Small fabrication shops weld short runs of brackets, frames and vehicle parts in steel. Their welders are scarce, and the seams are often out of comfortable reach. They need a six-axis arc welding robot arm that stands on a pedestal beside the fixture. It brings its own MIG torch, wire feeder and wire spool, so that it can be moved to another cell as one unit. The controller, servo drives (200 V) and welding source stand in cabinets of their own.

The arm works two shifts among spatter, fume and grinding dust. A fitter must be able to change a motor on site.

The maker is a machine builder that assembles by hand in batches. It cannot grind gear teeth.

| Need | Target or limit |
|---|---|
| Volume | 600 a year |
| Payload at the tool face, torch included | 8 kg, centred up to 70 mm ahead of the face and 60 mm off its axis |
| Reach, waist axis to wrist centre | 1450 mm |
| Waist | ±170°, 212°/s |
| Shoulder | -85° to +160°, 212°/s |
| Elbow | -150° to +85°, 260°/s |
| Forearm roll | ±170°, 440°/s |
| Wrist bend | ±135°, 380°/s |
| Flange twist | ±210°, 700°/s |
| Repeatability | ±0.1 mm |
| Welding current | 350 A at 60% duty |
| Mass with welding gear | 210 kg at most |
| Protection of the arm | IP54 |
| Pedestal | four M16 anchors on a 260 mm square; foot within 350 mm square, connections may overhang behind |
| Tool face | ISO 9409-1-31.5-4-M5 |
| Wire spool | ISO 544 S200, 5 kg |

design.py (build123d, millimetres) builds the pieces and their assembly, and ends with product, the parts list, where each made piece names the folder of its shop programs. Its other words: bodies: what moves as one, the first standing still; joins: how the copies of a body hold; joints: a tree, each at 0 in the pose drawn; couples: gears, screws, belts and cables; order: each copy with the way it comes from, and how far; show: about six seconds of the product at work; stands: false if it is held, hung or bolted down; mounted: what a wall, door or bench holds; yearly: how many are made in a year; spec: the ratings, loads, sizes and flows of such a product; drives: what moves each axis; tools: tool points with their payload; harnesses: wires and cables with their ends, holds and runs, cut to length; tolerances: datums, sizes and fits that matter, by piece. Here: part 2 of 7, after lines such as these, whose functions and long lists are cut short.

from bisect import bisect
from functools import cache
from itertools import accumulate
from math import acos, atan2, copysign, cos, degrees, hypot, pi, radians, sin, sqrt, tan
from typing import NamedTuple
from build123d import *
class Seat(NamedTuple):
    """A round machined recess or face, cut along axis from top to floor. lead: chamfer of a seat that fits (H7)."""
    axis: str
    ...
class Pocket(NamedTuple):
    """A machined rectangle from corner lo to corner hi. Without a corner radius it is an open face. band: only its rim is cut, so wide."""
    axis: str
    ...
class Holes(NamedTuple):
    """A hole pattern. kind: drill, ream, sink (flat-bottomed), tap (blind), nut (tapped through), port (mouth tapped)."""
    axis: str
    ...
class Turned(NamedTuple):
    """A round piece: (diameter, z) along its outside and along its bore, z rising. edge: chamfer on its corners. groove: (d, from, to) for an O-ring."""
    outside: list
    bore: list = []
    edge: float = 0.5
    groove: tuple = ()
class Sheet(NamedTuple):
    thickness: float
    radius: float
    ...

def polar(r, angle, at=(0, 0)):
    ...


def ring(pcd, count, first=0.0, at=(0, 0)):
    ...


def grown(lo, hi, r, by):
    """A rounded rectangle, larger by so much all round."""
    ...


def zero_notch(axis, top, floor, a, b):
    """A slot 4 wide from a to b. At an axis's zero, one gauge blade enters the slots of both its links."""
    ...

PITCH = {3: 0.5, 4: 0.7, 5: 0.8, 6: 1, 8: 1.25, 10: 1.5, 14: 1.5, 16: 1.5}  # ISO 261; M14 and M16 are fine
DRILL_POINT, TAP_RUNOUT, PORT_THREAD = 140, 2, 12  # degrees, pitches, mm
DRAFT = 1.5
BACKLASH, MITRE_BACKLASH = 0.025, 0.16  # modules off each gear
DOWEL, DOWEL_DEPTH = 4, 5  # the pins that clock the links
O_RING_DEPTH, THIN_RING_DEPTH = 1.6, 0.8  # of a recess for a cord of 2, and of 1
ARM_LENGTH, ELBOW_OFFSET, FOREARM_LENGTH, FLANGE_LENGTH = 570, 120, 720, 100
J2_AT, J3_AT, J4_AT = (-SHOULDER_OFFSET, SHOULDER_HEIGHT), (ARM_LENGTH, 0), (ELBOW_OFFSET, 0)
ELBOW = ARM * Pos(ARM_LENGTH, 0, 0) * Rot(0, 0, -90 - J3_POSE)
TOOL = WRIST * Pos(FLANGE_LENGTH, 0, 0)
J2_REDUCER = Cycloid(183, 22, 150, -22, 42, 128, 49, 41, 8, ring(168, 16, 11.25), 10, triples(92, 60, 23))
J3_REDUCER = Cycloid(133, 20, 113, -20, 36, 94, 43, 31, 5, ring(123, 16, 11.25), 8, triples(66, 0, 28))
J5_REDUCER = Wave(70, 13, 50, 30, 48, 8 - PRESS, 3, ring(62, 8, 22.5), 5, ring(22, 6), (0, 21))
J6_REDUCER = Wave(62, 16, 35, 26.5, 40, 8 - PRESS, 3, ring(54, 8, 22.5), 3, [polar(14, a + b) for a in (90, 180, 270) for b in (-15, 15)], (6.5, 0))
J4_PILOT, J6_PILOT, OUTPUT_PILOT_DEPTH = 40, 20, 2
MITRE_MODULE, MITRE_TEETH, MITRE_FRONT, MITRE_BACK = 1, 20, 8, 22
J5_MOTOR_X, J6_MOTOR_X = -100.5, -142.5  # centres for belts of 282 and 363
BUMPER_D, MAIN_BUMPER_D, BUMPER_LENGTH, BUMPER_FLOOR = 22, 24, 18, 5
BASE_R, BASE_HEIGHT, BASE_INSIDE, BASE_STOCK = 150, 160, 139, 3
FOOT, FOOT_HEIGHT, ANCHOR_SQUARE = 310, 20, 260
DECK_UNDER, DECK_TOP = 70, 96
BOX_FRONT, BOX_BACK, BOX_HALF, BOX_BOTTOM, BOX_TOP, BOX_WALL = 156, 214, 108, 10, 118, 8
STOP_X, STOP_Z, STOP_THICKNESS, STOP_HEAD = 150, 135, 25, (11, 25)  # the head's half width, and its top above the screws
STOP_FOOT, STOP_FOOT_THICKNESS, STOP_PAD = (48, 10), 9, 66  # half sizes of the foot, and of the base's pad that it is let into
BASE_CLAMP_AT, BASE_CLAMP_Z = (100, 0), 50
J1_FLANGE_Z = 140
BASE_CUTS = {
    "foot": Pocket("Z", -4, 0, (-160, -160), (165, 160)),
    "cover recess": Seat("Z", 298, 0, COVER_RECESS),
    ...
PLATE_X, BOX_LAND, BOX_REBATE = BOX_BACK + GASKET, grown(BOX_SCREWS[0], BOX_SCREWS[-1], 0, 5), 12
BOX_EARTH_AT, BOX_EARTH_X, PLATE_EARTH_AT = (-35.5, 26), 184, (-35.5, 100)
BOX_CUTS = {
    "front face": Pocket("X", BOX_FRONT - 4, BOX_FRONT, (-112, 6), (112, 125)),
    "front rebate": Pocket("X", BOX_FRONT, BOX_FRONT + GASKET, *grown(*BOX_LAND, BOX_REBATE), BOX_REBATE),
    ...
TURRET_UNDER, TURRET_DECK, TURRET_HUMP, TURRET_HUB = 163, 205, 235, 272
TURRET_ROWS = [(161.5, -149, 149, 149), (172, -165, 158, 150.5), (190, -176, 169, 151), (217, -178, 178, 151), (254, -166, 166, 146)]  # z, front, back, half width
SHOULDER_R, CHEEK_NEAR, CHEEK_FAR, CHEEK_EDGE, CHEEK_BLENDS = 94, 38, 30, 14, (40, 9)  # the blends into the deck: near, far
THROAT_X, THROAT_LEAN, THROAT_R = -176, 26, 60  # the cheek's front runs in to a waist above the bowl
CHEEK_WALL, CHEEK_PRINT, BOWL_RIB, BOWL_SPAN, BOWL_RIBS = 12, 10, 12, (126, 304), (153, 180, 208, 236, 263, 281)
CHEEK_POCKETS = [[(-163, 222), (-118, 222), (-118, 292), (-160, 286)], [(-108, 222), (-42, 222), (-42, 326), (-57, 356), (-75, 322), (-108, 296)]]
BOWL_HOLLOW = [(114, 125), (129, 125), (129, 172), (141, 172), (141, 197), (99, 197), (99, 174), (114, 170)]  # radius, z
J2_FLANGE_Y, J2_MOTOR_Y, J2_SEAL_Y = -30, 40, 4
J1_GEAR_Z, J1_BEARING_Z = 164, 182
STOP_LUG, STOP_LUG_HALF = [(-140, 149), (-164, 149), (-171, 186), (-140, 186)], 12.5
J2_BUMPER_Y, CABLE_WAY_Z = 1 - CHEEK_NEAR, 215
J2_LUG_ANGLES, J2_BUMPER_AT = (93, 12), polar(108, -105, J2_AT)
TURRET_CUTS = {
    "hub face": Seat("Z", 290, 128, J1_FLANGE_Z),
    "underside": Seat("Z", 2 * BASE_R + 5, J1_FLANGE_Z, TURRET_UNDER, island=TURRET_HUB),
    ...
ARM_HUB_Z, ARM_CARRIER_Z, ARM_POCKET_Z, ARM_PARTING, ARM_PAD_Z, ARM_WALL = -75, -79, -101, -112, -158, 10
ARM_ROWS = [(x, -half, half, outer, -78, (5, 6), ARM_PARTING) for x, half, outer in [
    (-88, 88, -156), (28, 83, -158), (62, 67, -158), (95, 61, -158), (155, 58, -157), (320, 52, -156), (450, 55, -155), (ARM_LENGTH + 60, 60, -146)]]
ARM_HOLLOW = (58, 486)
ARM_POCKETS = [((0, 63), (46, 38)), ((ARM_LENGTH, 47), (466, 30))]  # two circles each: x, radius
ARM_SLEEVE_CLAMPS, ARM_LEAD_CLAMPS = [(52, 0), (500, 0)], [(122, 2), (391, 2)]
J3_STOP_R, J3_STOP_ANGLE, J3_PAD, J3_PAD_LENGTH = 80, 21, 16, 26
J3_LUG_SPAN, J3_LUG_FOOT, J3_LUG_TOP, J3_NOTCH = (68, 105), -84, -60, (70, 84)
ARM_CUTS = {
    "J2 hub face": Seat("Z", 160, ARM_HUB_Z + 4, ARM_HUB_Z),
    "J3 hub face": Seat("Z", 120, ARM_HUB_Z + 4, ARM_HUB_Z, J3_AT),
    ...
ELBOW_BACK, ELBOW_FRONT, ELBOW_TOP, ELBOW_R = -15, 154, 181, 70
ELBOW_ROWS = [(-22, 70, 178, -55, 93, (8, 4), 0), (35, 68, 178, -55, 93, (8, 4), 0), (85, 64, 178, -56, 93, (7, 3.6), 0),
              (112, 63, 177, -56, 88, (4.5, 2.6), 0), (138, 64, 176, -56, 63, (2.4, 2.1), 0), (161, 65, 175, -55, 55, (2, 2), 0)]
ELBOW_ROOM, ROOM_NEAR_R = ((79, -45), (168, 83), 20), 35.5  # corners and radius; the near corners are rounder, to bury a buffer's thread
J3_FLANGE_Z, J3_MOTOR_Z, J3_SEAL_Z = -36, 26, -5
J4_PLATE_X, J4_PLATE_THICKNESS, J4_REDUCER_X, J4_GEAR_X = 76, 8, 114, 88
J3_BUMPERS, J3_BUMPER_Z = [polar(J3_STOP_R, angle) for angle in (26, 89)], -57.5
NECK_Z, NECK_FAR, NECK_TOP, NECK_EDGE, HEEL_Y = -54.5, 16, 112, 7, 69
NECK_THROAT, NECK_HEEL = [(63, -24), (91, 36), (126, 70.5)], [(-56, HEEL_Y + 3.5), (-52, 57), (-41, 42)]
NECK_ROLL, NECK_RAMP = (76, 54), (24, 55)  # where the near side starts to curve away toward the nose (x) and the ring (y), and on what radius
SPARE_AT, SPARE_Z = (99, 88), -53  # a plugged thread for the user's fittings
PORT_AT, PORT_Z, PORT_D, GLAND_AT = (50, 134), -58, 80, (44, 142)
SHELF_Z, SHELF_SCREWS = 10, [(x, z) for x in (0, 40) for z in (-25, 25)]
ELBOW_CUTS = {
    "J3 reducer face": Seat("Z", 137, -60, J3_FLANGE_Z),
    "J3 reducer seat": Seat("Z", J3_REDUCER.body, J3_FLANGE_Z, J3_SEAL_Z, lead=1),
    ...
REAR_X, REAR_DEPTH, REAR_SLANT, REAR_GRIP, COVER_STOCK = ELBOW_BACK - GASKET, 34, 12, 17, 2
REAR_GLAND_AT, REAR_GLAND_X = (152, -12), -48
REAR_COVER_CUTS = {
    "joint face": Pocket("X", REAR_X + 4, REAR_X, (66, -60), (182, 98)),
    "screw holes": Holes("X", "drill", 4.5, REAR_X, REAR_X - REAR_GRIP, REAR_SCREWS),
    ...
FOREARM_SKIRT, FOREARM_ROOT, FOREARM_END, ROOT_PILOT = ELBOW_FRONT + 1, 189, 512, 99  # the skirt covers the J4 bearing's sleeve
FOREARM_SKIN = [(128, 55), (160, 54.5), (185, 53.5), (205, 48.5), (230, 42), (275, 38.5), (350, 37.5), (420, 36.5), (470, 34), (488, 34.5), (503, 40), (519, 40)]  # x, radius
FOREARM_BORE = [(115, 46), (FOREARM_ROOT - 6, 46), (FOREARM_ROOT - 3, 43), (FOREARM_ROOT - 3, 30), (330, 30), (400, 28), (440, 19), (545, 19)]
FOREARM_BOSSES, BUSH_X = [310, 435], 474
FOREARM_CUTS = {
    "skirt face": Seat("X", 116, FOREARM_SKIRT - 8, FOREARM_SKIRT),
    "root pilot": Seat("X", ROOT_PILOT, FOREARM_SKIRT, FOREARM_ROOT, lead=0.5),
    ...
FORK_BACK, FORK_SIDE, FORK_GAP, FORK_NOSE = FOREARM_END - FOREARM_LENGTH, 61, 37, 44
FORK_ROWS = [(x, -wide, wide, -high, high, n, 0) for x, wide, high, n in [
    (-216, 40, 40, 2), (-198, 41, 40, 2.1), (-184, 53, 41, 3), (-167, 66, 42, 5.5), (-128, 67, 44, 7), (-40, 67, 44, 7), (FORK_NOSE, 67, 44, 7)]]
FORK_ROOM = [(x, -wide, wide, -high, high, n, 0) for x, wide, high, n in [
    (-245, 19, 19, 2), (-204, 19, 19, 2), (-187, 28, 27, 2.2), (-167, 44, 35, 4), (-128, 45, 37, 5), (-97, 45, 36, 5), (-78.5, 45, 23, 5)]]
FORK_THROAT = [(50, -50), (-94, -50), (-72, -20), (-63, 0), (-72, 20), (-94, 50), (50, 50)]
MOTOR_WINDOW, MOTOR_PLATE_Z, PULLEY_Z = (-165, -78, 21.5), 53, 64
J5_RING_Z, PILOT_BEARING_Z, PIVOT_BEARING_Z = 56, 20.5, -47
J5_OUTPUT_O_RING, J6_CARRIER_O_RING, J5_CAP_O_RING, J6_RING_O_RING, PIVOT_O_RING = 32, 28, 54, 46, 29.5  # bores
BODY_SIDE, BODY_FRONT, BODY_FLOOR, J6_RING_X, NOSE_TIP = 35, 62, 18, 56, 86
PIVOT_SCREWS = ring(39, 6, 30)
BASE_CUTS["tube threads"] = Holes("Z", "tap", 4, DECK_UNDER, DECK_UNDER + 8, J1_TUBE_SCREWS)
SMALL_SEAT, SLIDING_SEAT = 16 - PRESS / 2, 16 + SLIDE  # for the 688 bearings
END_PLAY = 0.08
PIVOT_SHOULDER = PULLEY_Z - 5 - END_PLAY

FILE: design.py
PIVOT_SLEEVE = Turned([(31.97, MITRE_BACK), (31.97, BODY_SIDE), (46, BODY_SIDE), (46, BODY_SIDE + 4), (30, BODY_SIDE + 4), (30, -PIVOT_BEARING_Z), (25.01, -PIVOT_BEARING_Z), (25.01, PULLEY_Z)],
                      [(SMALL_SEAT, MITRE_BACK), (SMALL_SEAT, MITRE_BACK + 5), (14, MITRE_BACK + 5), (14, PIVOT_SHOULDER), (SLIDING_SEAT, PIVOT_SHOULDER), (SLIDING_SEAT, PULLEY_Z)],
                      0.3, (29.6, BODY_SIDE - 6, BODY_SIDE - 4))
PIVOT_HOLES = Holes("Z", "drill", 3.4, BODY_SIDE, BODY_SIDE + 4, PIVOT_SCREWS)
# The J5 wave generator's thrust goes outward into the cap's lip, and inward into a shim behind the pilot bearing, which slides in its seat.
# The shim is chosen at assembly for 0.05 to 0.1 of end play
J5_CAP = Turned([(69.96, J5_RING_Z), (69.96, FORK_SIDE), (26, FORK_SIDE), (26, PULLEY_Z + 1.5)],
                [(J5_CAP_O_RING + 2.3, J5_RING_Z), (J5_CAP_O_RING + 2.3, J5_RING_Z + THIN_RING_DEPTH), (SMALL_SEAT, J5_RING_Z + THIN_RING_DEPTH),
                 (SMALL_SEAT, PULLEY_Z), (14, PULLEY_Z), (14, PULLEY_Z + 1.5)], 0.3)
J5_CAP_HOLES = Holes("Z", "drill", 3.4, FORK_SIDE, J5_RING_Z, J5_REDUCER.ring_points)
J6_BEARING_X, J6_RING_RECESS = J6_RING_X - 5, J6_RING_O_RING + 2.3  # the wave generator is pressed up to this bearing's inner ring
J6_SHOULDER = J6_BEARING_X - END_PLAY
J6_CARRIER = Turned([(26, MITRE_BACK), (26, J6_RING_X - 6), (61.96, J6_RING_X - 6), (61.96, J6_RING_X)],
                    [(SMALL_SEAT, MITRE_BACK), (SMALL_SEAT, MITRE_BACK + 5), (14, MITRE_BACK + 5), (14, J6_SHOULDER), (SLIDING_SEAT, J6_SHOULDER),
                     (SLIDING_SEAT, J6_RING_X - THIN_RING_DEPTH), (J6_RING_RECESS, J6_RING_X - THIN_RING_DEPTH), (J6_RING_RECESS, J6_RING_X)], 0.3)
J6_CARRIER_HOLES = Holes("Z", "drill", 3.4, J6_RING_X, J6_RING_X - 6, J6_REDUCER.ring_points)
NOSE_FLOOR = J6_RING_X + J6_REDUCER.width
NOSE_CAP = Turned([(67, BODY_FRONT + 0.2), (67, NOSE_FLOOR), (62, NOSE_TIP)],
                  [(J6_REDUCER.ring, BODY_FRONT + 0.2), (J6_REDUCER.ring, NOSE_FLOOR), (J6_RING_RECESS, NOSE_FLOOR), (J6_RING_RECESS, NOSE_FLOOR + THIN_RING_DEPTH),
                   (40, NOSE_FLOOR + THIN_RING_DEPTH), (40, NOSE_TIP - 7), (45, NOSE_TIP - 7), (45, NOSE_TIP)], 0.3)
NOSE_CUTS = {
    "screw sinks": Holes("Z", "sink", 6, NOSE_TIP, 77, J6_REDUCER.ring_points),
    "screw holes": Holes("Z", "drill", 3.4, 77, NOSE_FLOOR, J6_REDUCER.ring_points),
    "J6 zero notch": zero_notch("Z", NOSE_TIP, NOSE_TIP - 2, (27, 0), (33, 0)),
}
# Tool face to ISO 9409-1-31.5-4-M5: 40 h8 spigot, 20 H7 recess, 5 H7 dowel hole.
FLANGE_SEAT, FLANGE_FLOOR = J6_RING_X + J6_REDUCER.face, 94
FLANGE_BACK = FLANGE_SEAT - OUTPUT_PILOT_DEPTH
TOOL_FLANGE = Turned([(J6_PILOT - 0.03, FLANGE_BACK), (J6_PILOT - 0.03, FLANGE_SEAT), (34, FLANGE_SEAT), (34, NOSE_TIP + 1), (48, NOSE_TIP + 1), (48, 94), (39.98, 94), (39.98, FLANGE_LENGTH)],
                     [(0, FLANGE_BACK), (0, FLANGE_FLOOR), (20, FLANGE_FLOOR), (20, FLANGE_LENGTH)], 0.3)
TOOL_SCREWS, TOOL_DOWEL = ring(31.5, 4, 45), ring(31.5, 1)
FLANGE_CUTS = {
    "output screw sinks": Holes("Z", "sink", 6, FLANGE_LENGTH, 92, J6_REDUCER.output_points),
    "output screw holes": Holes("Z", "drill", 3.4, 92, FLANGE_SEAT, J6_REDUCER.output_points),
    "reducer dowel hole": Holes("Z", "ream", DOWEL, FLANGE_FLOOR, FLANGE_BACK, [J6_REDUCER.dowel]),
    "tool threads": Holes("Z", "tap", 5, FLANGE_LENGTH, FLANGE_LENGTH - 8.5, TOOL_SCREWS),
    "dowel hole": Holes("Z", "ream", 5, FLANGE_LENGTH, FLANGE_LENGTH - 6, TOOL_DOWEL),
    "J6 zero notch": zero_notch("Z", 94, NOSE_TIP + 0.5, (24, 0), (26, 0)),
}
SHAFT_D, SHAFT_FIT, SHAFT_COLLAR, SHAFT_FLAT = 8, 8.006, 10, 3.5  # k5 in the bearings
PILOT_FIT = 5.005  # k5
KEY, KEY_LENGTH, KEY_FLOOR, KEY_START = 2, 8, 2.8, 3  # DIN 6885 A 2x2x8; its start is measured from the hub's end
HUB_LENGTH, END_WASHER = 14, 1
GEAR_END, PULLEY_END = MITRE_FRONT + 0.5, PULLEY_Z + HUB_LENGTH - 0.5  # short of the hubs, so that the end screws clamp hub and bearing against the collar


def stepped(start, *steps):
    """A shaft from its start through steps of (diameter, end)."""
    levels = [start, *(z for _, z in steps)]
    return Turned([(d, z) for (d, z1), z0 in zip(steps, levels) for z in (z0, z1)], [], 0.3)


def keyseat(hub):
    return Pocket("Y", 5, KEY_FLOOR, (-KEY / 2, hub + KEY_START), (KEY / 2, hub + KEY_START + KEY_LENGTH), KEY / 2 - 0.02)


J5_SHAFT = stepped(PILOT_BEARING_Z, (PILOT_FIT, PILOT_BEARING_Z + 5), (6.5, J5_RING_Z - 10), (SHAFT_FIT, J5_RING_Z), (SHAFT_COLLAR, PULLEY_Z - 5), (SHAFT_FIT, PULLEY_END))
CROSS_SHAFT = stepped(GEAR_END, (SHAFT_FIT, MITRE_BACK + 5), (SHAFT_COLLAR, PULLEY_Z - 5), (SHAFT_FIT, PULLEY_END))
J6_SHAFT = stepped(GEAR_END, (SHAFT_FIT, MITRE_BACK + 5), (SHAFT_COLLAR, J6_BEARING_X), (SHAFT_FIT, J6_RING_X + 10))
GEAR_END_CUTS = {"gear keyseat": keyseat(MITRE_FRONT), "gear end thread": Holes("Z", "tap", 3, GEAR_END, GEAR_END + 8, [(0, 0)])}
PULLEY_END_CUTS = {"pulley keyseat": keyseat(PULLEY_Z), "pulley end thread": Holes("Z", "tap", 3, PULLEY_END, PULLEY_END - 8, [(0, 0)])}
J5_SHAFT_CUTS = {"generator flat": Pocket("Y", 5, SHAFT_FLAT, (-10, J5_RING_Z - 15), (10, J5_RING_Z - 1), 4.5), **PULLEY_END_CUTS}
CROSS_SHAFT_CUTS = GEAR_END_CUTS | PULLEY_END_CUTS
J6_SHAFT_CUTS = {"generator flat": Pocket("Y", 5, SHAFT_FLAT, (-10, J6_RING_X + 1), (10, J6_RING_X + 15), 4.5), **GEAR_END_CUTS}

# ---------------------------------------------------------------- welding gear
SENSOR_BACK, SENSOR_D, TORCH_Y, NECK_BEND = 47, 52, 87, 20
STEM_D, STEM_START, STEM_END = 16, 5, 39
SENSOR_BOLTS, SENSOR_DOWEL, SENSOR_BOLT_X = [polar(19, angle) for angle in (-105, 0, 105)], (-19, 0), 60
ADAPTER = Turned([(19.97, -4), (19.97, 0), (42, 0), (42, STEM_END), (SENSOR_D, STEM_END), (SENSOR_D, SENSOR_BACK), (STEM_D - 0.03, SENSOR_BACK), (STEM_D - 0.03, SENSOR_BACK + 3)])
ADAPTER_CUTS = {
    "driver holes": Holes("Z", "drill", 9, SENSOR_BACK, STEM_END, TOOL_SCREWS),
    "sensor threads": Holes("Z", "nut", 5, SENSOR_BACK, STEM_END, SENSOR_BOLTS),
    "sensor dowel hole": Holes("Z", "ream", DOWEL, SENSOR_BACK, SENSOR_BACK - DOWEL_DEPTH, [SENSOR_DOWEL]),
    "screw holes": Holes("Z", "drill", 5.5, 0, STEM_START, TOOL_SCREWS),
    "dowel hole": Holes("Z", "ream", 5, 0, STEM_START, TOOL_DOWEL),
}
HOLDER_OUTLINE = [(84, -41), (117, -41), (126, 34), (173, 59), (172, 68), (46, 68), (45, 48), (84, 40)]
HOLDER_THICKNESS, HOLDER_Z = 8, -8
LEG_SCREWS, TORCH_SCREWS = [(106, 4), (106, -30)], [(98, 42), (98, 52), (113, 52), (159, 60)]
HOLDER_HOLES = Holes("Z", "drill", 5.5, HOLDER_THICKNESS, 0, LEG_SCREWS + TORCH_SCREWS)
# An arm sets the torch off to the near side and toes it in, so that torch and cable pass beside the fork at both ends of J5's travel
TORCH_TOE_IN, TORCH_SHIFT, TORCH_OFFSET = 20, -61, -142
TORCH = TOOL * Rot(0, -TORCH_TOE_IN, 0) * Pos(TORCH_SHIFT, 0, TORCH_OFFSET)
SENSOR_NOSE, SENSOR_NOSE_D, SENSOR_NOSE_SCREWS = 86, 26, ring(17, 3)
TORCH_ARM_X, TORCH_ARM_Y, TORCH_ARM_Z = (84, 104), (-40, 20), (-131, 18)
TORCH_ARM_SECTION = (*zip(TORCH_ARM_X, TORCH_ARM_Y), 1)
TORCH_ARM_CUTS = {
    "sensor seat": Seat("X", SENSOR_NOSE_D, TORCH_ARM_X[0], SENSOR_NOSE, lead=0.3),
    "screw sinks": Holes("X", "sink", 10, TORCH_ARM_X[1], SENSOR_NOSE + 12, SENSOR_NOSE_SCREWS),
    "screw holes": Holes("X", "drill", 5.5, SENSOR_NOSE + 12, SENSOR_NOSE, SENSOR_NOSE_SCREWS),
    "pocket": Pocket("X", TORCH_ARM_X[1], TORCH_ARM_X[0] + 8, (-31, -102), (11, -24), 9),
}
TORCH_ARM_END = TORCH_OFFSET + HOLDER_Z
TORCH_ARM_END_CUTS = {  # square to the holder
    "holder face": Pocket("Z", TORCH_ARM_END - 10, TORCH_ARM_END, (28, -45), (62, 25)),
    "holder threads": Holes("Z", "tap", 5, TORCH_ARM_END, TORCH_ARM_END + 10, [(x + TORCH_SHIFT, y) for x, y in LEG_SCREWS]),
}
SENSOR_LEAD_X, SENSOR_SOCKET_AT, SENSOR_SOCKET_Z = 49, (39, 65), 10  # the socket faces the sensor
TORCH_BACK, TORCH_FRONT, NECK_NUT = -16, 224, 4
NOZZLE_AT, NOZZLE_LENGTH = (308, 71), 62
FEEDER_HEIGHT, FEEDER_TILT = 298, 10
FEEDER = ELBOW * Pos(0, FEEDER_HEIGHT, 0) * Rot(0, 0, FEEDER_TILT)  # x along the wire
FEEDER_LO, FEEDER_HI, WIRE_Z = (-95, -56, -62), (84, 68, 84), -42
FEEDER_BAY, FEEDER_ROOM = ((-72, -50), (48, 34)), ((-91, -42), (80, 64))
FEED_ROLLS = [(x, y) for x in (-34, 16) for y in (-15.2, 15.2)]
FEED_GEAR_AT, FEED_GEAR_TEETH, ROLL_TEETH, ROLL_AXLE, FEED_PLATE_Z, ROLL_FRONT = (-9, -30.4), 28, 30, 8, -33, -49
# The upper rolls ride on an arm. The knob's spring bears on its tip with 60 N, and each pair of rolls grips the wire with about 90 N.
PRESSURE_PIVOT, PRESSURE_TIP, PRESSURE_SPRING, PRESSURE_SPRING_FREE = (-61, 24), (29, 33), 8, 17
KNOB_AT, KNOB_LUG, KNOB_STEM = (FEEDER_HI[0] + 12, WIRE_Z), (21, 27), 20
FEEDER_SCREWS = [(x, SHELF_Z + z) for x in (-82, 70) for z in (-62, 62)]
HINGE_STRAPS = (-64, 42)
HINGE_SCREWS = [(x + side, 58) for x in HINGE_STRAPS for side in (-6, 6)]
FEEDER_TAPS = {
    "hinge": Holes("Z", "tap", 3, FEEDER_LO[2], FEEDER_LO[2] + 10, HINGE_SCREWS),
    "face": Holes("Z", "tap", 4, FEEDER_LO[2], FEEDER_LO[2] + 10, [(-11, 48)]),
    "feet": Holes("Y", "nut", 6, FEEDER_LO[1], FEEDER_LO[1] + 12, FEEDER_SCREWS),
    "latch": Holes("Z", "nut", 6, FEEDER_LO[2], FEEDER_LO[2] + 10, [(-87, -26)]),
    "knob": Holes("Y", "nut", 6, *KNOB_LUG[::-1], [KNOB_AT]),
    "inlet": Holes("X", "nut", 14, FEEDER_LO[0], FEEDER_BAY[0][0], [(0, WIRE_Z)]),
    "block": Holes("Z", "nut", 4, -28, -20, [(60.5, -13), (69.5, -13)]),
}
# A brass block leads the welding current from the terminal to the outlet. The outlet's neck passes through the housing's wall and is
# screwed tight against the block, brass on brass; a set screw locks it
BLOCK_X, OUTLET_NECK = (56, 74), 20
BLOCK_TAPS = {"terminal": Holes("Z", "nut", 8, FEEDER_LO[2], FEEDER_LO[2] + 14, [(65, -28)]), "stem": Holes("X", "nut", 14, *BLOCK_X[::-1], [(0, WIRE_Z)]),
              "lock": Holes("Z", "nut", 6, WIRE_Z - 15, WIRE_Z - 6, [(65, 0)])}
BLOCK_HOLES = Holes("Z", "drill", 4.5, WIRE_Z - 10, FEEDER_TAPS["block"].top, FEEDER_TAPS["block"].points)
HOSE_PORT = Pos(FEEDER_LO[0] + 7, FEEDER_LO[1] + 2, FEEDER_LO[2] - 8) * Rot(0, 0, 108) * Rot(0, -120, 0) * Rot(0, 0, 90)
TERMINAL_NOSE, TERMINAL_LEAD_Z, TERMINAL_SWIVEL = 17, 13, 28
INSULATOR, CONTROL_PLUG_AT = 4, (3, -5)
LIGHT, THIN, THICK = Sheet(2, 2, 0.38), Sheet(3, 3, 0.38), Sheet(6, 8, 0.43)
SHELF_HALF, SHELF_FLANGE, SHELF_WEB, SHELF_SPAN = 48, 21, (-47, 52), (-143, 92)
SPOOL_AT, BRACKET_Y, BRACKET_TOP = (151, 296), 170, 437
SPOOL_PCD = 56
SPOOL_SCREWS = ring(SPOOL_PCD, 3, 90)
SPOOL_BORE, SPOOL_WIDTH = 50.5, 55  # ISO 544 S200: the bore up to 2.5 more, the width up to 3 less
SPOOL_SEAT, BRAKE_SPRING, BRAKE_SPRING_FREE, BRAKE_WASHER, FELT, FELT_SQUEEZED = 17, 7, 16, 1.5, 3, 2.5
FELT_Z = SPOOL_SEAT + BRAKE_SPRING + BRAKE_WASHER
SPOOL_END = FELT_Z + FELT_SQUEEZED + SPOOL_WIDTH
SPOOL_COVER_D, SPOOL_COVER_DEPTH, SPOOL_COVER_WALL, SPOOL_COVER_FLOOR, SPOOL_LID = 236, SPOOL_END + 3, 1.5, 2, 2
SPOOL_COVER_TURN = 54  # puts the outlet on the wire's way from the spool to the guide
SPOOL_AXLE = Turned([(74, SPOOL_COVER_FLOOR), (74, SPOOL_SEAT), (SPOOL_BORE - 0.5, SPOOL_SEAT), (SPOOL_BORE - 0.5, SPOOL_END)], [], 1)
SPOOL_AXLE_CUTS = {"bracket threads": Holes("Z", "tap", 8, SPOOL_COVER_FLOOR, 12.5, SPOOL_SCREWS), "lid thread": Holes("Z", "tap", 8, SPOOL_END, SPOOL_END - 15, [(0, 0)])}
BRACKET_FOOT, BRACKET_TAB = (70, 146), (239, 281)
BRACKET_FRONT, BRACKET_BACK = [(70, 270), (118, 315), (142, 330), (239, 414)], [(281, 375), (190, 286), (174, 262), (146, 254)]
GUIDE_AT, COUPLING_AT, BRACKET_CLIP_AT = (259, 218), (158, 112), (92, 142)
# An angle on the spool bracket's foot holds the panel socket for the welding current and the bulkhead unions for gas and air, all open to the rear
COUPLING_SCREWS, COUPLING_FOOT, COUPLING_HALF, COUPLING_TOP = [(-22, -22), (-22, 22)], 31, 31, 68
SOCKET_HEIGHT, SOCKET_THREAD, SOCKET_BACK, SOCKET_KEY = 27, 24, 32, 4
UNION_HEIGHT, UNION_THREAD, UNION_KNEE, UNION_MOUTH, UNION_PLACES = 55, 14, 14, 16, [(-12, 0), (12, 45)]  # place along the wall, swivel
SPOOL_COVER_HOLES = Holes("Z", "drill", 9, 0, SPOOL_COVER_FLOOR, ring(SPOOL_PCD, 3, 90 - SPOOL_COVER_TURN))
SPOOL_OUTLET = Holes("Y", "drill", 25, -SPOOL_COVER_D / 2, 8 - SPOOL_COVER_D / 2, [(0, GUIDE_AT[1] - BRACKET_Y)])
CLIP_BORE, CLIP_REACH = 12, 14
GUIDE_BUSH, GUIDE_COLLAR, GUIDE_INSULATION = 14, 24, 3  # the guide is at welding potential
WIRE_GUIDE = Turned([(10, -22), (10, 0), (17, 0), (17, 4), (11, 6), (11, 43)], [(5.5, -22), (5.5, 43)])
GUIDE_THREAD = 13

# ---------------------------------------------------------------- features


def spot(axis, level, at=(0, 0)):
    """The point at a level along an axis; at holds its other two coordinates, in the order x, y, z."""
    return Vector({"X": (level, *at), "Y": (at[0], level, at[1]), "Z": (*at, level)}[axis])


def facing(side, level=0.0, at=(0, 0)):
    """The place on a face that looks toward side, such as "-Y"."""
    axis = side[1]
    return Plane(spot(axis, level, at), (0, 1, 0) if axis == "X" else (1, 0, 0), spot(axis, int(side[0] + "1"))).location


def side_of(cut):
    return ("+" if cut.top > cut.floor else "-") + cut.axis


def spun(points):
    """A body of revolution about z through (diameter, z)."""
    with BuildPart() as body:
        with BuildSketch(Plane.XZ):
            Polygon(*[(d / 2, z) for d, z in dict.fromkeys(points)], align=None)
        revolve(axis=Axis.Z)
    return body.part


def rod(d, z0, z1, bore=0.0):
    return spun([(bore, z0), (d, z0), (d, z1), (bore, z1)])


def slab(axis, a, b, lo, hi, r=0.0):
    """A block between levels a and b along axis, its edges along that axis rounded."""
    p, q = spot(axis, min(a, b), lo), spot(axis, max(a, b), hi)
    with BuildPart() as block:
        with Locations((p + q) / 2):
            Box(*(q - p))
        if r:
            fillet(block.edges().filter_by(getattr(Axis, axis)), r)
    return block.part


def hole_profile(holes):
    d, depth = holes.d, abs(holes.top - holes.floor)
    if holes.kind in ("drill", "sink", "nut"):
        return [(0, 0), (d, 0), (d, -depth), (0, -depth)]
    pilot = d - 0.2 if holes.kind == "ream" else round((d - PITCH[d]) * 20) / 20
    if holes.kind == "port":
        depth, end = PORT_THREAD, depth + 0.3
    else:
        end = depth + (1 if holes.kind == "ream" else TAP_RUNOUT * PITCH[d])
    return [(0, 0), (d, 0), (d, -depth), (pilot, -depth), (pilot, -end), (0, -end - pilot / 2 / tan(radians(DRILL_POINT / 2)))]


def cutters(cut):
    """The solids that a machined feature takes away."""
    if isinstance(cut, Pocket):
        whole = slab(*cut[:6])
        return [whole - slab(*cut[:3], *grown(cut.lo, cut.hi, cut.r, -cut.band)) if cut.band else whole]
    if isinstance(cut, Holes):
        hole = spun(hole_profile(cut))
        return [facing(side_of(cut), cut.top, at) * hole for at in cut.points]
    depth = abs(cut.top - cut.floor)
    return [facing(side_of(cut), cut.top, cut.at) * spun([(cut.island, 0), (cut.d + 2 * cut.lead, 0), (cut.d, -cut.lead), (cut.d, -depth), (cut.island, -depth)])]


def machine(*cuts):
    """Cuts faces, seats and holes into the part that is being built."""
    for cut in cuts:
        add(cutters(cut), mode=Mode.SUBTRACT)


def contour(piece):
    """The outside and the bore of a round piece, with its square corners chamfered."""
    bore = piece.bore or [(0, piece.outside[0][1]), (0, piece.outside[-1][1])]
    loop = [Vector(d / 2, z) for d, z in piece.outside + bore[::-1]]
    corners = []
    for before, here, after in zip(loop[-1:] + loop, loop, loop[1:] + loop[:1]):
        come, go = (here - before).normalized(), (after - here).normalized()
        sharp = come.cross(go).Z > 0.9 and here.X > 0
        corners.append([(round(2 * p.X, 3), round(p.Y, 3)) for p in ([here - come * piece.edge, here + go * piece.edge] if sharp else [here])])
    count = len(piece.outside)
    return sum(corners[:count], []), sum(corners[count:], [])[::-1]


def turned(piece):
    outside, bore = contour(piece)
    if piece.groove:
        d, z0, z1 = piece.groove
        k = bisect([z for _, z in outside], z0)
        outside[k:k] = [(outside[k][0], z0), (d, z0), (d, z1), (outside[k][0], z1)]
    return spun(outside + bore[::-1])


def outline(points, r=0.0):
    with BuildSketch() as sketch:
        Polygon(*(points if sum(a[0] * b[1] - a[1] * b[0] for a, b in zip(points, points[1:] + points[:1])) > 0 else points[::-1]), align=None)
        if r:
            fillet(sketch.vertices(), r)
    return sketch.sketch


def oblong(lo, hi, r=0.0):
    return outline([lo, (hi[0], lo[1]), hi, (lo[0], hi[1])], r)


def shield(lo, hi, upper_r, lower_r):
    """A rectangle whose upper and lower corners have different radii."""
    with BuildSketch() as sketch:
        add(oblong(lo, hi))
        fillet(sketch.vertices().group_by(Axis.Y)[0], lower_r)
        fillet(sketch.vertices().group_by(Axis.Y)[-1], upper_r)
    return sketch.sketch


def pear(a, b):
    """The outline round two circles on the x axis, each (x, radius)."""
    (x0, r0), (x1, r1) = sorted((a, b))
    nx = (r0 - r1) / (x1 - x0)
    ny = sqrt(1 - nx * nx)
    p, q = (x0 + r0 * nx, r0 * ny), (x1 + r1 * nx, r1 * ny)
    with BuildSketch() as sketch:
        with BuildLine():
            Line(q, p)
            ThreePointArc(p, (x0 - r0, 0), (p[0], -p[1]))
            Line((p[0], -p[1]), (q[0], -q[1]))
            ThreePointArc((q[0], -q[1]), (x1 + r1, 0), q)
        make_face()
    return sketch.sketch


def drafted(plane, sketch, up, down=0.0, draft=DRAFT):
    """A sketch on a parting plane, drawn up and down with draft."""
    with BuildPart() as body:
        for amount, way in ((up, 1), (down, -1)):
            if amount:
                half = Solid.extrude(sketch.face(), (0, 0, amount))
                half = half.draft(half.faces().sort_by(Axis.Z)[1:-1], Plane.XY, draft)
                add(plane * (half if way > 0 else half.mirror(Plane.XY)))
    return body.part


def boss(d, z0, z1, at=(0, 0)):
    """A cast boss along z, d across at z1 and wider toward z0."""
    return Pos(*at) * spun([(0, z0), (d + 2 * abs(z1 - z0) * tan(radians(2)), z0), (d, z1), (0, z1)])


def section(x, y0, y1, z0, z1, n, mid, slope):
    """The outline across x: y0 to y1 wide at height mid, z0 to z1 high. n: 2 an ellipse, 6 nearly square."""
    y, half, edges = (y0 + y1) / 2, (y1 - y0) / 2, []
    for high, power in zip((z1 - mid, z0 - mid), n):
        lean = min(slope * abs(high), 0.6 * half)
        turns = [k * pi / 400 for k in range(401)]
        rise = [abs(sin(t)) ** (2 / power) if 0 < k < 400 else 0 for k, t in enumerate(turns)]
        fine = [Vector(x, y + (half - lean * r) * copysign(abs(cos(t)) ** (2 / power), cos(t)), mid + high * r) for t, r in zip(turns, rise)]
        run = [0, *accumulate((b - a).length for a, b in zip(fine, fine[1:]))]
        spots = [(bisect(run, s := run[-1] * k / 16) - 1, s) for k in range(1, 16)]
        points = [fine[0], *(fine[i] + (fine[i + 1] - fine[i]) * ((s - run[i]) / (run[i + 1] - run[i])) for i, s in spots), fine[-1]]
        ways = [Vector(0, -lean, way * high).normalized() * (run[-1] / 16) for way in (1, -1)]
        edges.append(Edge.make_spline(points, ways, parameters=list(range(17)), scale=False))
    return Wire(edges)


def barrel(row, depth, about):
    """Rows that close an end over depth, as a barrel about y or z."""
    x, y0, y1, z0, z1, n, mid = row
    y, rows = (y0 + y1) / 2, []
    for f in (0.12, 0.2, 0.3, 0.4, 0.5, 0.6, 0.7, 0.8, 0.87, 0.93, 0.97, 0.99, 1):
        fy, fz = (1, f) if about == "y" else (f, 1 - (1 - f) ** 4 * 1.3)
        rows.append((x + depth * (1 - sqrt(1 - f * f)), y + (y0 - y) * fy, y + (y1 - y) * fy, mid + (z0 - mid) * fz, mid + (z1 - mid) * fz, n, mid))
    return rows


def even(rows):
    """Rows at even steps, on curves that pass through the given ones and never overshoot them."""
    flat = [(*r[:5], *(r[5] if isinstance(r[5], tuple) else (r[5], r[5])), r[6]) for r in rows]
    steps = [hypot(b[0] - a[0], max(abs(v - u) for u, v in zip(a[1:5], b[1:5]))) for a, b in zip(flat, flat[1:])]
    rates = [[(v - u) / h for u, v in zip(a, b)] for a, b, h in zip(flat, flat[1:], steps)]
    slopes = [rates[0], *([2 * p * q / (p + q) if p * q > 0 else 0 for p, q in zip(a, b)] for a, b in zip(rates, rates[1:])), rates[-1]]
    out, count = [], min(max(round(sum(steps) / 13), 16), 56)
    for i in range(count):
        s, k = i * sum(steps) / (count - 1), 0
        while k < len(steps) - 1 and s > steps[k]:
            s, k = s - steps[k], k + 1
        t, h = s / steps[k], steps[k]
        r = [(1 + 2 * t) * (1 - t) ** 2 * a + t * (1 - t) ** 2 * h * p + t * t * (3 - 2 * t) * b + t * t * (t - 1) * h * q
             for a, b, p, q in zip(flat[k], flat[k + 1], slopes[k], slopes[k + 1])]
        out.append((*r[:5], (r[5], r[6]), r[7]))
    return out


def lofted(rows, start=None, end=None, draft=DRAFT, at=Plane.XY):
    """A smooth solid along x through rows (x, y0, y1, z0, z1, n, mid). start, end: (depth, axis) of a barrel that closes it."""
    rows = (barrel(rows[0], *start) if start else rows[:1]) + rows[1:-1] + (barrel(rows[-1], -end[0], end[1])[::-1] if end else rows[-1:])
    rows = even(rows)
    near = [(rows[max(k - 1, 0)], rows[min(k + 1, len(rows) - 1)]) for k in range(len(rows))]
    steep = [min(hypot(1, max(abs(b[1] - a[1]), abs(b[2] - a[2])) / (b[0] - a[0])), 4) for a, b in near]
    return Solid.make_loft([at * section(*r, tan(radians(draft)) * s) for r, s in zip(rows, steep)])


def folded(flat, sheet, bends):
    """A flat blank, bent. The bends are listed from the outermost flap inward."""
    t, zones = sheet.thickness, []
    for bend in bends:
        a, b = Vector(bend.a), Vector(bend.b)
        along = (b - a).normalized()
        left = Vector(0, 0, 1).cross(along) * (sheet.allowance / 2)
        zones.append((a, b, along, left))
    gaps = [Face(Wire.make_polygon([a - along - left, b + along - left, b + along + left, a - along + left])) for a, b, along, left in zones]
    flaps = [(face, [Solid.extrude(face, (0, 0, t))]) for face in flat.face().cut(*gaps).faces()]
    for bend, (a, b, along, left) in zip(bends, zones):
        child, parent = (min(flaps, key=lambda flap: flap[0].distance_to((a + b) / 2 + left * side))[1] for side in (1.1, -1.1))
        up = Vector(0, 0, t)
        axis = Axis(a - left + Vector(0, 0, t + sheet.radius if bend.angle > 0 else -sheet.radius), along * copysign(1, bend.angle))
        parent.append(Solid.revolve(Face(Wire.make_polygon([a - left, b - left, b - left + up, a - left + up])), abs(bend.angle), axis))
        parent.extend(solid.translate(left * -2).rotate(axis, abs(bend.angle)) for solid in child)
    return parent[0].fuse(*parent[1:], tol=1e-4)


def flank(module, teeth, backlash):
    """(radius, half angle of the tooth) up an involute flank of 20 degrees."""
    pitch_r = module * teeth / 2
    involute = lambda r: tan(a := acos(min(pitch_r * cos(radians(20)) / r, 1))) - a
    half = (pi * module / 2 - backlash) / 2 / pitch_r + involute(pitch_r)
    return [(r, half - involute(r)) for r in (pitch_r - module, pitch_r, pitch_r + 1.1 * module)]


def toothed(module, teeth):
    """A spur gear's outline, a tooth on +x. The blank trims its tips."""
    side, root = flank(module, teeth, BACKLASH * module), module * (teeth / 2 - 1.25)
    at = lambda r, a: (r * cos(a), r * sin(a))
    edges = []
    for k in range(teeth):
        a, step = 2 * pi * k / teeth, 2 * pi / teeth
        rise, fall = [at(r, a - h) for r, h in side], [at(r, a + h) for r, h in side[::-1]]
        edges += [Edge.make_three_point_arc(*rise), Edge.make_line(rise[-1], fall[0]), Edge.make_three_point_arc(*fall),
                  Edge.make_three_point_arc(fall[-1], at(root, a + step / 2), at(side[0][0], a + step - side[0][1]))]
    return Face(Wire(edges))


def keyway_top(bore, key):
    """From the axis to the floor of a hub's keyway, DIN 6885."""
    return bore / 2 + key / 2 - 0.2


# ---------------------------------------------------------------- castings


def base_pattern():
    parting = Plane.XY.offset(-BASE_STOCK)
    with BuildPart() as base:
        add(drafted(parting, oblong((-FOOT / 2, -FOOT / 2), (FOOT / 2, FOOT / 2), 14), FOOT_HEIGHT + BASE_STOCK))
        add(spun([(0, -BASE_STOCK), (2 * BASE_R + 4, -BASE_STOCK), (2 * BASE_R - 2, BASE_HEIGHT + BASE_STOCK), (0, BASE_HEIGHT + BASE_STOCK)]))
        fillet(base.faces().filter_by(Plane.XY).sort_by(Axis.Z)[1].inner_wires()[0].edges(), 2.5)
        add(drafted(parting, oblong((60, -BOX_HALF - 4), (BOX_FRONT + 6, BOX_HALF + 4), 6), BOX_TOP + 4, draft=1))
        add(drafted(parting, oblong((100, -STOP_PAD), (BOX_FRONT + 6, STOP_PAD), 6), STOP_Z + STOP_FOOT[1] + BASE_STOCK, draft=1))
        with BuildSketch(Plane.XZ) as well:
            Polygon((0, DECK_TOP + BASE_STOCK), (86, DECK_TOP + BASE_STOCK), (94, DECK_TOP - 4), (BASE_INSIDE - 1, DECK_TOP - 4), (BASE_INSIDE + 1.5, BASE_HEIGHT + 4), (0, BASE_HEIGHT + 4), align=None)
            fillet([v for v in well.vertices() if v.X > 1 and v.Y < BASE_HEIGHT], 6)
        revolve(axis=Axis.Z, mode=Mode.SUBTRACT)
    return base.part


def base_core():
    """The cable room under the deck, with a boss for the harness clamp and a rib for the grease drain."""
    with BuildPart() as core:
        with BuildSketch(Plane.XZ) as room:
            Polygon((0, -40), (BASE_INSIDE - 4, -40), (BASE_INSIDE, -BASE_STOCK), (BASE_INSIDE - 2.5, DECK_UNDER + 2), (74, DECK_UNDER + 2),
                    (68, DECK_UNDER - BASE_STOCK), (0, DECK_UNDER - BASE_STOCK), align=None)
            fillet([v for v in room.vertices() if v.X > 1 and v.Y > 0], 6)
        revolve(axis=Axis.Z)
        add(drafted(Plane.XY.offset(DECK_UNDER + 4), oblong((88, -28), (113, 28), 6), 0, DECK_UNDER + 7 - BASE_CLAMP_Z, 2), mode=Mode.SUBTRACT)
        add(drafted(Plane.XY.offset(DECK_UNDER + 4), oblong((-12, 60), (12, 150), 4), 0, 6, 2), mode=Mode.SUBTRACT)
    return core.part


def make_base():
    with BuildPart() as base:
        add(base_pattern())
        add(base_core(), mode=Mode.SUBTRACT)
        machine(*BASE_CUTS.values())
    return base.part

def connector_box_pattern():
    y, z0, z1, corner, length = BOX_HALF - BOX_WALL, BOX_BOTTOM + BOX_WALL, BOX_TOP - BOX_WALL, 8, PLATE_X - BOX_FRONT + 5
    half = [(y - corner, z0), (y - corner, z0 + corner), (y, z0 + corner), (y, z1 - corner), (y - corner, z1 - corner), (y - corner, z1)]
    with BuildPart() as box:
        add(drafted(Plane.YZ.offset(BOX_FRONT - 2.5), oblong((-BOX_HALF - 1, BOX_BOTTOM - 1), (BOX_HALF + 1, BOX_TOP + 3), 8), length, draft=1))
        add(drafted(Plane.YZ.offset(BOX_FRONT - 2.5), outline(half + [(-u, v) for u, v in half[::-1]], 4), length, draft=-1), mode=Mode.SUBTRACT)
        lug = oblong((BOX_EARTH_AT[0] - 6.5, BOX_BOTTOM + 1), (BOX_EARTH_AT[0] + 6.5, BOX_EARTH_AT[1] + 6.5), 6)
        add(drafted(Plane.YZ.offset(BOX_FRONT - 2.5), lug, BOX_EARTH_X - BOX_FRONT + 4.5, draft=1))  # for the earth screw
    return box.part


def make_connector_box():
    with BuildPart() as box:
        add(connector_box_pattern())
        machine(*BOX_CUTS.values())
    return box.part


def cheek_root():
    """The blends between the cheek's two sides and the deck. The near one runs on round the toe."""
    def blend(side, r, deck):
        with BuildSketch() as sketch:
            add([oblong((0, deck - 10), (side + r, deck + r)), oblong((0, deck), (side, TURRET_DECK + 4 + CHEEK_BLENDS[0]))])
            with Locations((side + r, deck + r)):
                Circle(r, mode=Mode.SUBTRACT)
        return Plane.YZ * sketch.sketch.face()

    near, far = Rot(0, 0, 180) * blend(CHEEK_NEAR - 0.2, CHEEK_BLENDS[0], TURRET_DECK + 4), blend(CHEEK_FAR - 0.2, CHEEK_BLENDS[1], TURRET_DECK + 5)
    with BuildPart() as root:
        for face in (near, far):
            extrude(face, 190, dir=(-1, 0, 0))
        revolve(near, Axis.Z, 80)
    return Pos(-14, 0) * root.part


def turret_pattern():
    front, back = polar(SHOULDER_R, 180 + THROAT_LEAN, J2_AT), polar(SHOULDER_R, 11, J2_AT)
    with BuildSketch() as profile:
        with BuildLine():
            crown = ThreePointArc(back, polar(SHOULDER_R, 100, J2_AT), front)
            breast = PolarLine(front, (THROAT_X - front[0] - THROAT_R * (1 - cos(radians(THROAT_LEAN)))) / sin(radians(THROAT_LEAN)), THROAT_LEAN - 90)
            throat = JernArc(breast @ 1, breast % 1, THROAT_R, -THROAT_LEAN)
            toe = TangentArc(back, (38, 238), tangent=-(crown % 0))
            tip = toe @ 1 + (toe % 1) * 60
            Polyline(throat @ 1, (THROAT_X, tip.Y), tip, toe @ 1)
        make_face()
    with BuildPart() as cheek:
        add(drafted(Plane.XZ, profile.sketch, CHEEK_NEAR, CHEEK_FAR))
        fillet([e for k in (0, -1) for e in cheek.faces().sort_by(Axis.Y)[k].edges().sort_by(Axis.Z)[1:]], CHEEK_EDGE)
    side = [(-200, 134.5), (200, 134.5), (200, TURRET_HUMP + 6), (62, TURRET_HUMP + 6), (56, TURRET_DECK + 6), (-200, TURRET_DECK + 6)]
    decks = drafted(Plane.XZ, outline(side, 6), 170, 170, 1) + cheek_root()
    with BuildPart() as turret:
        for z, x0, x1, half in TURRET_ROWS:
            with BuildSketch(Plane.XY.offset(z)), Locations(((x0 + x1) / 2, 0)):
                Ellipse((x1 - x0) / 2 + 0.5, half)
        loft()
        add(spun([(0, 130), (TURRET_HUB + 5, 130), (TURRET_HUB + 5, 152), (2 * BASE_R, 160.5), (2 * BASE_R - 4, 165), (0, 165)]))
        add(drafted(Plane.XZ, oblong((-62, 166), (62, 220), 8), 0, 157))  # J1 motor boss
        add(decks, mode=Mode.INTERSECT)
        add(cheek.part)
        add(drafted(Plane.XZ.offset(CHEEK_NEAR - 2), outline([(-40, 252), (0, 252), (0, 257), (-34, 296), (-40, 296)], 2.5), 3.5, draft=10))  # pad on the cheek's toe
        add(drafted(Plane.XZ, outline(STOP_LUG, 6), STOP_LUG_HALF, STOP_LUG_HALF, 3))
        add(facing("+Y", 0, J2_AT) * boss(170, 0, J2_MOTOR_Y + 3))
        add(facing("-Y", 0, J2_AT) * boss(J2_REDUCER.body - 9, CHEEK_NEAR + 1, 1), mode=Mode.SUBTRACT)
    return turret.part


def turret_core():
    """The bowl's hollows, the gear chamber, the cheek's pockets, the cable way through its toe and the tray behind it, with their prints."""
    tray = [(93, 0), (95, -104), (124, -87), (147, -47), (156, 0), (147, 48), (94, 48)]
    with BuildPart() as hollows:
        with BuildSketch(Plane.XZ.rotated((0, 0, BOWL_SPAN[0]))):
            add(outline(BOWL_HOLLOW, 4))
        revolve(axis=Axis.Z, revolution_arc=BOWL_SPAN[1] - BOWL_SPAN[0])
        add([Rot(0, 0, angle) * slab("Z", 120, TURRET_DECK, (0, -BOWL_RIB / 2), (BASE_R, BOWL_RIB / 2)) for angle in BOWL_RIBS], mode=Mode.SUBTRACT)
    with BuildPart() as core:
        add(spun([(0, 94), (260, 100), (260, J1_FLANGE_Z - 3), (0, J1_FLANGE_Z - 3)]))
        add(drafted(Plane.XZ, oblong((-BASE_R, 80), (88, BASE_HEIGHT)), BASE_R, BASE_R), mode=Mode.INTERSECT)
        add(hollows.part)
        add(spun([(0, 110), (177, 110), (177, 139), (174, 142), (174, 158), (168, 161), (168, 180), (160, J1_BEARING_Z + 2), (42, J1_BEARING_Z + 2), (42, CABLE_WAY_Z + 8), (0, CABLE_WAY_Z + 8)]))
        add(drafted(Plane.XZ, oblong((-30, CABLE_WAY_Z), (54, 350), 3), 27.5, CHEEK_FAR + CHEEK_PRINT))
        extrude(Plane.XY.offset(180) * outline(tray, 10), 110)
        add(drafted(Plane.XZ, oblong((30, TURRET_HUMP + 5), (120, 300), 6), 22, 22))
        for shape in CHEEK_POCKETS:
            pocket = drafted(Plane.XZ.offset(-CHEEK_FAR), outline(shape, 12), CHEEK_FAR + CHEEK_NEAR - CHEEK_WALL, CHEEK_PRINT, 2.5)
            add(pocket.fillet(5, pocket.faces().sort_by(Axis.Y)[0].edges()))
        add(drafted(Plane.XZ.offset(-CHEEK_FAR), oblong((-140, 238), (0, 272)), 0, CHEEK_PRINT))
    return core.part


def make_turret():
    with BuildPart() as turret:
        add(turret_pattern())
        add(turret_core(), mode=Mode.SUBTRACT)
        machine(*TURRET_CUTS.values())
    return turret.part


def lower_arm_pattern():
    parting = Plane.XY.offset(ARM_PARTING)
    sector = lambda r0, r1, angle, half, at=(0, 0): outline([polar(r0, angle - half, at), polar(r1, angle - half, at), polar(r1, angle + half, at), polar(r0, angle + half, at)], 4)
    with BuildPart() as arm:
        add(lofted(ARM_ROWS, (88, "z"), (60, "z")))
        add([boss(148, ARM_PARTING, ARM_HUB_Z + 3), boss(108, ARM_PARTING, ARM_HUB_Z + 3, J3_AT)])
        add(drafted(parting, sector(70, 119, J2_LUG_ANGLES[0], 9), 30, 14))
        add([drafted(parting, sector(95, 118, angle, 8), 68) for angle in J2_LUG_ANGLES])  # J2 stop lugs, the forward one
        side = [(ARM_LENGTH - r, r * tan(radians(J3_STOP_ANGLE)) - J3_PAD / cos(radians(J3_STOP_ANGLE))) for r in J3_LUG_SPAN]
        add(drafted(Plane.XY.offset(J3_LUG_FOOT), outline(side + [(x, -y) for x, y in side[::-1]], 2), J3_LUG_TOP - J3_LUG_FOOT))  # J3 stop lug
        for x, y in ARM_LEAD_CLAMPS:
            add(drafted(Plane.XY.offset(-148), oblong((x - 12, y - 25), (x + 12, y + 25), 6), 0, 13, 5))
    return arm.part


def lower_arm_core():
    """The hollow, the bolt pockets at its ends, and their prints."""
    inner = [(x, y0 + ARM_WALL, y1 - ARM_WALL, z0 + ARM_WALL, z1 - ARM_WALL, 4, mid) for x, y0, y1, z0, z1, _, mid in ARM_ROWS[4:7]]
    ends = [(x, -half, half, -141, -107, 3, -124) for x, half in zip(ARM_HOLLOW, (26, 22))]
    with BuildPart() as core:
        add(lofted([ends[0], (108, *inner[0][1:]), *inner[:2], (425, *inner[2][1:]), ends[1]]))
        for (x0, r0), (x1, r1) in ARM_POCKETS:
            pocket = drafted(Plane.XY.offset(-190), pear((x0, r0 + 2), (x1, r1 + 2)), 187 + ARM_POCKET_Z, draft=2)
            add(pocket.fillet(3, pocket.faces().sort_by(Axis.Z)[-1].edges()))
    return core.part


def make_lower_arm():
    with BuildPart() as arm:
        add(lower_arm_pattern())
        add(lower_arm_core(), mode=Mode.SUBTRACT)
        machine(*ARM_CUTS.values())
    return arm.part


def elbow_neck():
    (x, roll), (y, ramp), rear = NECK_ROLL, NECK_RAMP, ELBOW_BACK - 5
    with BuildSketch() as profile:
        with BuildLine():
            ThreePointArc(*NECK_THROAT)
            Polyline(NECK_THROAT[-1], (NECK_THROAT[-1][0], NECK_TOP), (rear, NECK_TOP), (rear, NECK_HEEL[0][1]), NECK_HEEL[0])
            ThreePointArc(*NECK_HEEL)
            Polyline(NECK_HEEL[-1], (0, 50), (0, NECK_THROAT[0][1]), NECK_THROAT[0])
        make_face()
    with BuildPart() as neck:
        add(drafted(Plane.XY, profile.sketch, NECK_FAR, -NECK_Z))
        add(slab("Y", -150, 150, (-150, NECK_Z), (x + roll, 150), roll), mode=Mode.INTERSECT)
        add(slab("X", -150, 150, (y - ramp, NECK_Z), (200, 150), ramp), mode=Mode.INTERSECT)
        for flank in (NECK_THROAT, NECK_HEEL):
            wall = min(neck.faces(), key=lambda face: face.distance_to((*flank[1], -20)))
            fillet([e for e in wall.edges() if e.bounding_box().max.Z < -1], NECK_EDGE)
    return neck.part


def elbow_housing_pattern():
    with BuildPart() as housing:
        add(lofted(ELBOW_ROWS))
        add(drafted(Plane.XY, oblong((ELBOW_BACK - 6, 40), (ELBOW_FRONT + 5, 200)), 100, 100), mode=Mode.INTERSECT)
        add(drafted(Plane.XY, disc(2 * ELBOW_R), NECK_FAR + 1, 32))
        add(elbow_neck())
        add([boss(134, 0, J3_FLANGE_Z - 3), boss(110, 0, J3_MOTOR_Z + 3), boss(PORT_D, -10, PORT_Z - 2.5, PORT_AT)])
        add([boss(BUMPER_D, NECK_Z + 12, J3_BUMPER_Z - 2.5, at) for at in J3_BUMPERS] + [boss(13, -40, SPARE_Z - 2, SPARE_AT)])
        add(drafted(Plane.XY, oblong((-10, -J3_NOTCH[1] - 1), (10, -60), 4), 0, -J3_LUG_TOP - 2.5))  # for the J3 zero notch
        add(drafted(Plane.XY.offset(-48), oblong((128, ELBOW_OFFSET - 11), (ELBOW_FRONT + 3, ELBOW_OFFSET + 11), 5), 0, 10, 5))  # for the J4 zero notch
        add(drafted(Plane.XY, oblong((-12, 160), (54, ELBOW_TOP + 3.5), 4), 47, 27))  # feeder pad
        add(boss(J3_REDUCER.body - 8, NECK_Z - 1, J3_SEAL_Z - 3), mode=Mode.SUBTRACT)
    return housing.part


def elbow_housing_core():
    """Motor room and reducer room, with a print at each end."""
    with BuildPart() as core:
        extrude(Plane.YZ.offset(-60) * shield(*ELBOW_ROOM, ROOM_NEAR_R), J4_PLATE_X + 65)
        add(facing("+X", 0, J4_AT) * spun([(0, 70), (54, 70), (54, J4_REDUCER_X + 3), (86, J4_REDUCER_X + 3), (86, 195), (0, 197)]))
    return core.part


def make_elbow_housing():
    with BuildPart() as housing:
        add(elbow_housing_pattern())
        add(elbow_housing_core(), mode=Mode.SUBTRACT)
        machine(*ELBOW_CUTS.values())
    return housing.part


def rear_outline():
    """The housing's section at its rear face."""
    _, y0, y1, z0, z1, *_ = ELBOW_ROWS[0]
    rounds = {(y0, z0 + 0.5): 8, (y1, z0): 32, (y1 - 1.5, z1): 22, (y0, z1): 24}
    with BuildSketch() as sketch:
        add(outline(list(rounds)))
        for corner, r in rounds.items():
            fillet(sketch.vertices().sort_by_distance((*corner, 0))[0], r)
    return sketch.sketch


def rear_dome(sketch, inset, r):
    back = Plane((REAR_X - REAR_DEPTH, 124, 0), z_dir=(cos(radians(REAR_SLANT)), -sin(radians(REAR_SLANT)), 0))
    with BuildPart() as dome:
        add(drafted(Plane.YZ.offset(REAR_X + COVER_STOCK), sketch, 0, 55, 2))
        split(bisect_by=back.offset(inset))
        fillet(dome.faces().sort_by(Axis.X)[0].edges(), r)
    return dome.part


def rear_cover_pattern():
    with BuildPart() as cover:
        add(rear_dome(rear_outline(), 0, 6))
        add(facing("-X", 0, REAR_GLAND_AT) * boss(25, 36, 2 - REAR_GLAND_X))
    return cover.part


def rear_cover_core():
    lo, hi, r = ELBOW_ROOM
    room = shield((lo[0] + 4, lo[1] + 4), (hi[0] - 4, hi[1] - 4), r, ROOM_NEAR_R - 4)
    with BuildPart() as core:
        add(rear_dome(room, 5, 3))
        add(drafted(Plane.YZ.offset(REAR_X + COVER_STOCK), room, 25, draft=5))
    return core.part


def make_rear_cover():
    with BuildPart() as cover:
        add(rear_cover_pattern())
        add(rear_cover_core(), mode=Mode.SUBTRACT)
        machine(*REAR_COVER_CUTS.values())
    return cover.part


def forearm_pattern():
    with BuildPart() as forearm:
        add(lofted([(x, -r, r, -r, r, 2, 0) for x, r in FOREARM_SKIN], draft=0))
        add(drafted(Plane.XY, oblong((FOREARM_SKIRT - 4, -70), (FOREARM_END + 4, 70)), 70, 70), mode=Mode.INTERSECT)
        add([facing("+Y", 0, (x, 0)) * spun([(0, 30), (28, 30), (13, 40), (0, 40.5)]) for x in FOREARM_BOSSES])
    return forearm.part


def forearm_core():
    return facing("+X") * spun([(0, FOREARM_BORE[0][0] - 2), *[(2 * r, x) for x, r in FOREARM_BORE], (0, FOREARM_BORE[-1][0] + 2)])


def make_forearm():
    with BuildPart() as forearm:
        add(forearm_pattern())
        add(forearm_core(), mode=Mode.SUBTRACT)
        machine(*FOREARM_CUTS.values())
    return forearm.part


def wrist_fork_pattern():
    flare = FORK_GAP + 50 * tan(radians(DRAFT))
    with BuildPart() as throat:
        extrude(outline(FORK_THROAT, 4), FORK_GAP + 6, both=True)
        extrude(Plane.YZ * outline([(0, FORK_GAP), (50, flare), (50, -flare), (0, -FORK_GAP), (-50, -flare), (-50, flare)]), 100, both=True, mode=Mode.INTERSECT)
    with BuildPart() as fork:
        add(lofted(FORK_ROWS, end=(FORK_NOSE, "y"), at=Plane.XZ))
        add(drafted(Plane.XZ, oblong((FORK_BACK - 7, -80), (60, 80)), 60, 60), mode=Mode.INTERSECT)
        add(throat.part, mode=Mode.SUBTRACT)
    return fork.part


def wrist_fork_core():
    """Motor room with a window to each side, notched for the motors' sockets, and its three prints."""
    x0, x1, half = MOTOR_WINDOW
    with BuildPart() as core:
        with BuildSketch():
            add(oblong((x0, -half), (x1, half), 3))
            add([oblong((x - 11.5, 0), (x + 11.5, 30), 3) for x in (J5_MOTOR_X, J6_MOTOR_X)])
        extrude(amount=FORK_SIDE + 30, both=True)
        add(lofted(FORK_ROOM, at=Plane.XZ))
    return core.part
